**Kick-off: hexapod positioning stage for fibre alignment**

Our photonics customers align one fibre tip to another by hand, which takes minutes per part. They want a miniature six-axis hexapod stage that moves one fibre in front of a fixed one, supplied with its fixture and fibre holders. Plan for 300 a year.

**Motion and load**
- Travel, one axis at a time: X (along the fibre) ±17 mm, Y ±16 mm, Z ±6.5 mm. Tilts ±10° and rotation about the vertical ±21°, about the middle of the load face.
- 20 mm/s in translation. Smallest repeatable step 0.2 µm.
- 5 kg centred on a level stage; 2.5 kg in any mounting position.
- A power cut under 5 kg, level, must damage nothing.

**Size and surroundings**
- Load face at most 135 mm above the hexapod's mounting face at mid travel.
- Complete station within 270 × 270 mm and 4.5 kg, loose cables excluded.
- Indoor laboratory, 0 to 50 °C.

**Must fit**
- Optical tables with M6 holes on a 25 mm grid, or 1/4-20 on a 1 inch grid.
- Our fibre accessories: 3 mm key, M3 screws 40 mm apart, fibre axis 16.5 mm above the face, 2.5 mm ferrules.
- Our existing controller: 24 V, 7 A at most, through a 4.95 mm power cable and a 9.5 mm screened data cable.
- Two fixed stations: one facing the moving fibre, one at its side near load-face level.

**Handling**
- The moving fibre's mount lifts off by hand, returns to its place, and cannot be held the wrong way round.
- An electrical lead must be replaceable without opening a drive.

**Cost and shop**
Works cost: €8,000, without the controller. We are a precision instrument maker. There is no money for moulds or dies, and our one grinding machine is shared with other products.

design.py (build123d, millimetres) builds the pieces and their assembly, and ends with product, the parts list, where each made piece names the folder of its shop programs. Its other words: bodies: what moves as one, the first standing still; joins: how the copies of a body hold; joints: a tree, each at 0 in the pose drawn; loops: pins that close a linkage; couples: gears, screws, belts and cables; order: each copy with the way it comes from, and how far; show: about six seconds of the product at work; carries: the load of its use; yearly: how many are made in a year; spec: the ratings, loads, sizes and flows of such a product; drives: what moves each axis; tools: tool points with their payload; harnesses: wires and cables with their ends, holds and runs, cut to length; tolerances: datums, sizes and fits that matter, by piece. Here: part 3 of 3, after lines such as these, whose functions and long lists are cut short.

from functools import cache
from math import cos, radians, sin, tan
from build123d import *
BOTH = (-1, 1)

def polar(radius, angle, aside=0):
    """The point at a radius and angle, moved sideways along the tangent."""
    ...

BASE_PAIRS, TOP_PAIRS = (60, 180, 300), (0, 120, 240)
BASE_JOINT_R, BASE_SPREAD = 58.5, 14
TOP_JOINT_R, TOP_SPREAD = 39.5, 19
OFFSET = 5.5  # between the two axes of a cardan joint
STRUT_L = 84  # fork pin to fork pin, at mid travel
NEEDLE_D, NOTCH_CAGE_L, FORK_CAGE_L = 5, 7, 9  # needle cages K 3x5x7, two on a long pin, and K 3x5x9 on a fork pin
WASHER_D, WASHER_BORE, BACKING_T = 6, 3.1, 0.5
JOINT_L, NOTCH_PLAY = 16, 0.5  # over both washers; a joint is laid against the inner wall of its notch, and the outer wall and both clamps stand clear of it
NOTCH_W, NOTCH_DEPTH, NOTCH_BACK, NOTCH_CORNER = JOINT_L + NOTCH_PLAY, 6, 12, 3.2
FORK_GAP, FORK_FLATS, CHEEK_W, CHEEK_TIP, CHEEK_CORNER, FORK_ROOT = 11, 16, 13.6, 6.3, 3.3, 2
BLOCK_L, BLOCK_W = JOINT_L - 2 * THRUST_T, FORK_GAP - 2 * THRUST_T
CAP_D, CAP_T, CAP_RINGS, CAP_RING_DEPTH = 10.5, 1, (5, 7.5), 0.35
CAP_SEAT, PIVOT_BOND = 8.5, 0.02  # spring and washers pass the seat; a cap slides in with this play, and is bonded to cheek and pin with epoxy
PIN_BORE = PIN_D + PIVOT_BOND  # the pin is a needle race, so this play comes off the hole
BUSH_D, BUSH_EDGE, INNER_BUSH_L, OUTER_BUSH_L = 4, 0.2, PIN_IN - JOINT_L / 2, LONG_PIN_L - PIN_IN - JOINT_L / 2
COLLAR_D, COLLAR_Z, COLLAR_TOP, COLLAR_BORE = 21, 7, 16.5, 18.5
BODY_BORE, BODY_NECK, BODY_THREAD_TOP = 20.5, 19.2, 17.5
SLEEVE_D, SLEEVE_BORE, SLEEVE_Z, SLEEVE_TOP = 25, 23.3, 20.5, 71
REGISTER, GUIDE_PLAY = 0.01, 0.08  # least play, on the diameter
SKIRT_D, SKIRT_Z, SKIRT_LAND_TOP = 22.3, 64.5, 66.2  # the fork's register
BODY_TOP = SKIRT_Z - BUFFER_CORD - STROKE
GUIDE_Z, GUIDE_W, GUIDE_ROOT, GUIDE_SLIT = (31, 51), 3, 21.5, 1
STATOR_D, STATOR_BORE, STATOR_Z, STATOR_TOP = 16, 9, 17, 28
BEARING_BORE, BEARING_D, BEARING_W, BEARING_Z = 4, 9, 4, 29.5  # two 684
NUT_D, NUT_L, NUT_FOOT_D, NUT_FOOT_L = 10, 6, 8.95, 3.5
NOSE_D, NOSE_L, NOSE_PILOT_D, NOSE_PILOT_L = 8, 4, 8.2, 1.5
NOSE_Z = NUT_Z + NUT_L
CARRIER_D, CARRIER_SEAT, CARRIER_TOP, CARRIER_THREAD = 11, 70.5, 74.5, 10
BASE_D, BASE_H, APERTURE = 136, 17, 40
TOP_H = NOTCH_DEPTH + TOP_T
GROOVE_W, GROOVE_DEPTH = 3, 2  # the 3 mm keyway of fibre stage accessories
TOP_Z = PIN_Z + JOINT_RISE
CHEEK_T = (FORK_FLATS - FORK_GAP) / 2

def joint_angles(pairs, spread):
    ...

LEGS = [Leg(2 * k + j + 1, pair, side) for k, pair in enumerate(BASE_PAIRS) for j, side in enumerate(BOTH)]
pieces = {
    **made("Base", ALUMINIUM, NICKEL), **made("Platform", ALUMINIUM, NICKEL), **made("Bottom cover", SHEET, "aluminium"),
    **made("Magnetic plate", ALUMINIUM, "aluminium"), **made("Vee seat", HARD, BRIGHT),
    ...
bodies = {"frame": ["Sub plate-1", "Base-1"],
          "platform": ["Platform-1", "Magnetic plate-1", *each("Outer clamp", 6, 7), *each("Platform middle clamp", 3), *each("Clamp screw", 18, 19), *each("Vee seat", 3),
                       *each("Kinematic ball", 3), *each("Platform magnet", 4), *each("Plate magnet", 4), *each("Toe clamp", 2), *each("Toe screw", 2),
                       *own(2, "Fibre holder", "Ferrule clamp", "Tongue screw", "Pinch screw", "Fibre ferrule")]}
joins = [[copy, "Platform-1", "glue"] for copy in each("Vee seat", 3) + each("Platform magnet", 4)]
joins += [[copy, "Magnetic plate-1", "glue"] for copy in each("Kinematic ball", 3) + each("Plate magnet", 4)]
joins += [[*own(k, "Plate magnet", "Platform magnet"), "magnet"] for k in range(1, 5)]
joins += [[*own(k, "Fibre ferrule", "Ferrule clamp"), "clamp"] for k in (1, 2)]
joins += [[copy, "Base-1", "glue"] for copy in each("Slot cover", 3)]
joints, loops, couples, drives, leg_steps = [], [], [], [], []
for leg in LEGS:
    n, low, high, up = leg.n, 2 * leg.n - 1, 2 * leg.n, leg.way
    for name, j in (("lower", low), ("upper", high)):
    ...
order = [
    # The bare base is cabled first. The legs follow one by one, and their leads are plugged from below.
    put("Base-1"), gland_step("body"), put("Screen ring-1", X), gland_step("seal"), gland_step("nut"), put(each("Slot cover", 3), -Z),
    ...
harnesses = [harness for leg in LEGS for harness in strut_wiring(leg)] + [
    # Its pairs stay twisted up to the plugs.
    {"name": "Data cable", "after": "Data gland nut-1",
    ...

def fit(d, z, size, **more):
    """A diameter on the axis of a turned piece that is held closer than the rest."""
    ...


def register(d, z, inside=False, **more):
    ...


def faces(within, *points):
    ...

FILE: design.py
def notch_walls(pairs, spread, radius, z):
    """The walls that the joints are laid against, after plating."""
    return faces(0.02, *[(*polar(radius, angle, -side * JOINT_L / 2), z) for angle, side in joint_angles(pairs, spread)])


def cheeks(z):
    seats = [fit(CAP_SEAT, z, "H7", at=[0, s * (FORK_GAP + CHEEK_T) / 2, z]) for s in BOTH]
    return seats + faces(0.01, *[(CAP_D / 2, s * FORK_FLATS / 2, z) for s in BOTH])


def held(features, *datums):
    """datums: (diameter, height) on the face that a turned piece seats on, and on its first register."""
    return {"general": "ISO 2768-fH", "features": features, **({"datums": [[d / 2, 0, z] for d, z in datums]} if datums else {})}


# At worst, the stack on a fork pin leaves its spring 0.25 to 0.35 high. The registers that line up the nut are cut in one chucking on each piece.
COAXIAL = {"position": 0.02}
tolerances = {
    "Base": held(notch_walls(BASE_PAIRS, BASE_SPREAD, BASE_JOINT_R, BASE_H - NOTCH_DEPTH / 2)),
    "Platform": held(notch_walls(TOP_PAIRS, TOP_SPREAD, TOP_JOINT_R, NOTCH_DEPTH / 2)),
    "Joint block": held([fit(NEEDLE_D, 0, "H5", ra=0.2), fit(NEEDLE_D, OFFSET, "H5", ra=0.2),
                         *faces(0.004, *[point for s in BOTH for point in ((s * BLOCK_L / 2, 0, WASHER_D / 2), (WASHER_D / 2, s * BLOCK_W / 2, OFFSET))])]),
    "Pivot cap": held([fit(CAP_SEAT - PIVOT_BOND, -1, "h6"), fit(PIN_BORE, -1, "H7"), *faces(0.005, (WASHER_D / 2, 0, -CHEEK_T))], (CAP_D - 1, 0), (CAP_SEAT - PIVOT_BOND, -1)),
    **{f"{name} pin bush": held([fit(BUSH_D, 1, "h7"), fit(PIN_BORE, 1, "H7")], ((BUSH_D + PIN_BORE) / 2, 0), (BUSH_D, 1)) for name in ("Inner", "Outer")},
    "Lower fork": held([*cheeks(0), register(COLLAR_BORE, COLLAR_TOP - 2, inside=True)], (COLLAR_BORE + 1, COLLAR_TOP), (COLLAR_BORE, COLLAR_TOP - 2)),
    "Upper fork": held([*cheeks(STRUT_L), register(SKIRT_D, SKIRT_Z + 1), register(CARRIER_D, CARRIER_SEAT - 1, inside=True, **COAXIAL)],
                       (SLEEVE_D - 1, SLEEVE_TOP), (SKIRT_D - REGISTER, SKIRT_Z + 1)),
    "Nut carrier": held([register(CARRIER_D, CARRIER_SEAT - 1), register(NOSE_PILOT_D, NOSE_Z + 1, inside=True, **COAXIAL), *faces(0.05, (CARRIER_THREAD / 2, 0, CARRIER_SEAT))],
                        (NUT_D, NOSE_Z), (CARRIER_D - REGISTER, CARRIER_SEAT - 1)),
    "Sleeve": held([fit(SLEEVE_BORE, GUIDE_Z[1], "H7"), register(SKIRT_D, SKIRT_Z + 1, inside=True, **COAXIAL)], (SLEEVE_D - 1, SLEEVE_TOP), (SLEEVE_BORE, GUIDE_Z[1])),
    "Guide ring": held([fit(SLEEVE_BORE - GUIDE_PLAY, 1, "h8"), fit(GUIDE_ROOT, 1, "H8")]),
    "Strut body": held([register(BODY_BORE, STATOR_TOP, inside=True), *[fit(GUIDE_ROOT, z + 1, "h7", **COAXIAL) for z in GUIDE_Z], *faces(0.05, (BODY_BORE / 2, 0, BODY_TOP))],
                       (BODY_BORE - 0.6, BEARING_Z), (BODY_BORE, STATOR_TOP)),
    "Motor cartridge": held([register(BODY_BORE, STATOR_TOP), register(COLLAR_BORE, COLLAR_TOP - 2, position=0.03), fit(BEARING_D, BEARING_Z + BEARING_W, "H6", **COAXIAL), fit(STATOR_D, STATOR_Z, "H7")],
                            (BODY_NECK, BEARING_Z), (BODY_BORE - REGISTER, STATOR_TOP)),
}

def pose(seconds, x=0, y=0, z=0, u=0, v=0, w=0):
    pivot = Pos(Z=TOP_Z + TOP_H)
    move, strokes = Pos(x, y, z) * pivot * Rot(u, v, w) * pivot.inverse(), {}
    for leg in LEGS:
        head = (move * Pos(leg.head)).position
        axes, span = (leg.foot_axis, (move * Pos(leg.head + leg.head_axis)).position - head), head - leg.foot
        for _ in range(12):
            rise, drop = [(span - axis * span.dot(axis)).normalized() for axis in axes]
            span = head - leg.foot - (rise + drop) * OFFSET
        strokes[f"strut {leg.n}.slide"] = round(span.length - (leg.neck - leg.ankle).length, 3)
    return {"move": strokes, "seconds": seconds}


product = {
    "name": "Miniature hexapod positioning stage for fibre alignment",
    "yearly": 300,
    "pieces": pieces, "bodies": bodies, "joins": joins, "joints": joints, "loops": loops, "couples": couples, "drives": drives, "order": order, "harnesses": harnesses,
    "tolerances": tolerances,
    "tools": [{"on": "Platform-1", "at": [0, 0, TOP_Z + TOP_H - GROOVE_DEPTH], "payload_kg": 5}],
    "carries": [{"on": ["Platform-1"], "newtons": 49}],
    "show": [pose(0.9, x=17), pose(1.2, x=1, y=16), pose(0.9, x=8), pose(0.9, x=1, y=-16), pose(0.9, x=8), pose(0.6, x=1, z=6.5), pose(0.8, x=1, z=-6.5), pose(0.6, x=8),
             *[step for trim in (dict(x=0.5, u=10), dict(v=10), dict(x=8, v=-10), dict(w=21), dict(w=-21)) for step in (pose(0.8, **trim), pose(0.8, x=8))], pose(0.8)],
    "spec": {"grams": 4000, "volts": 24, "celsius": [0, 50]},  # 2.2 kg of hexapod, and 1.8 kg of fixture by estimate
}
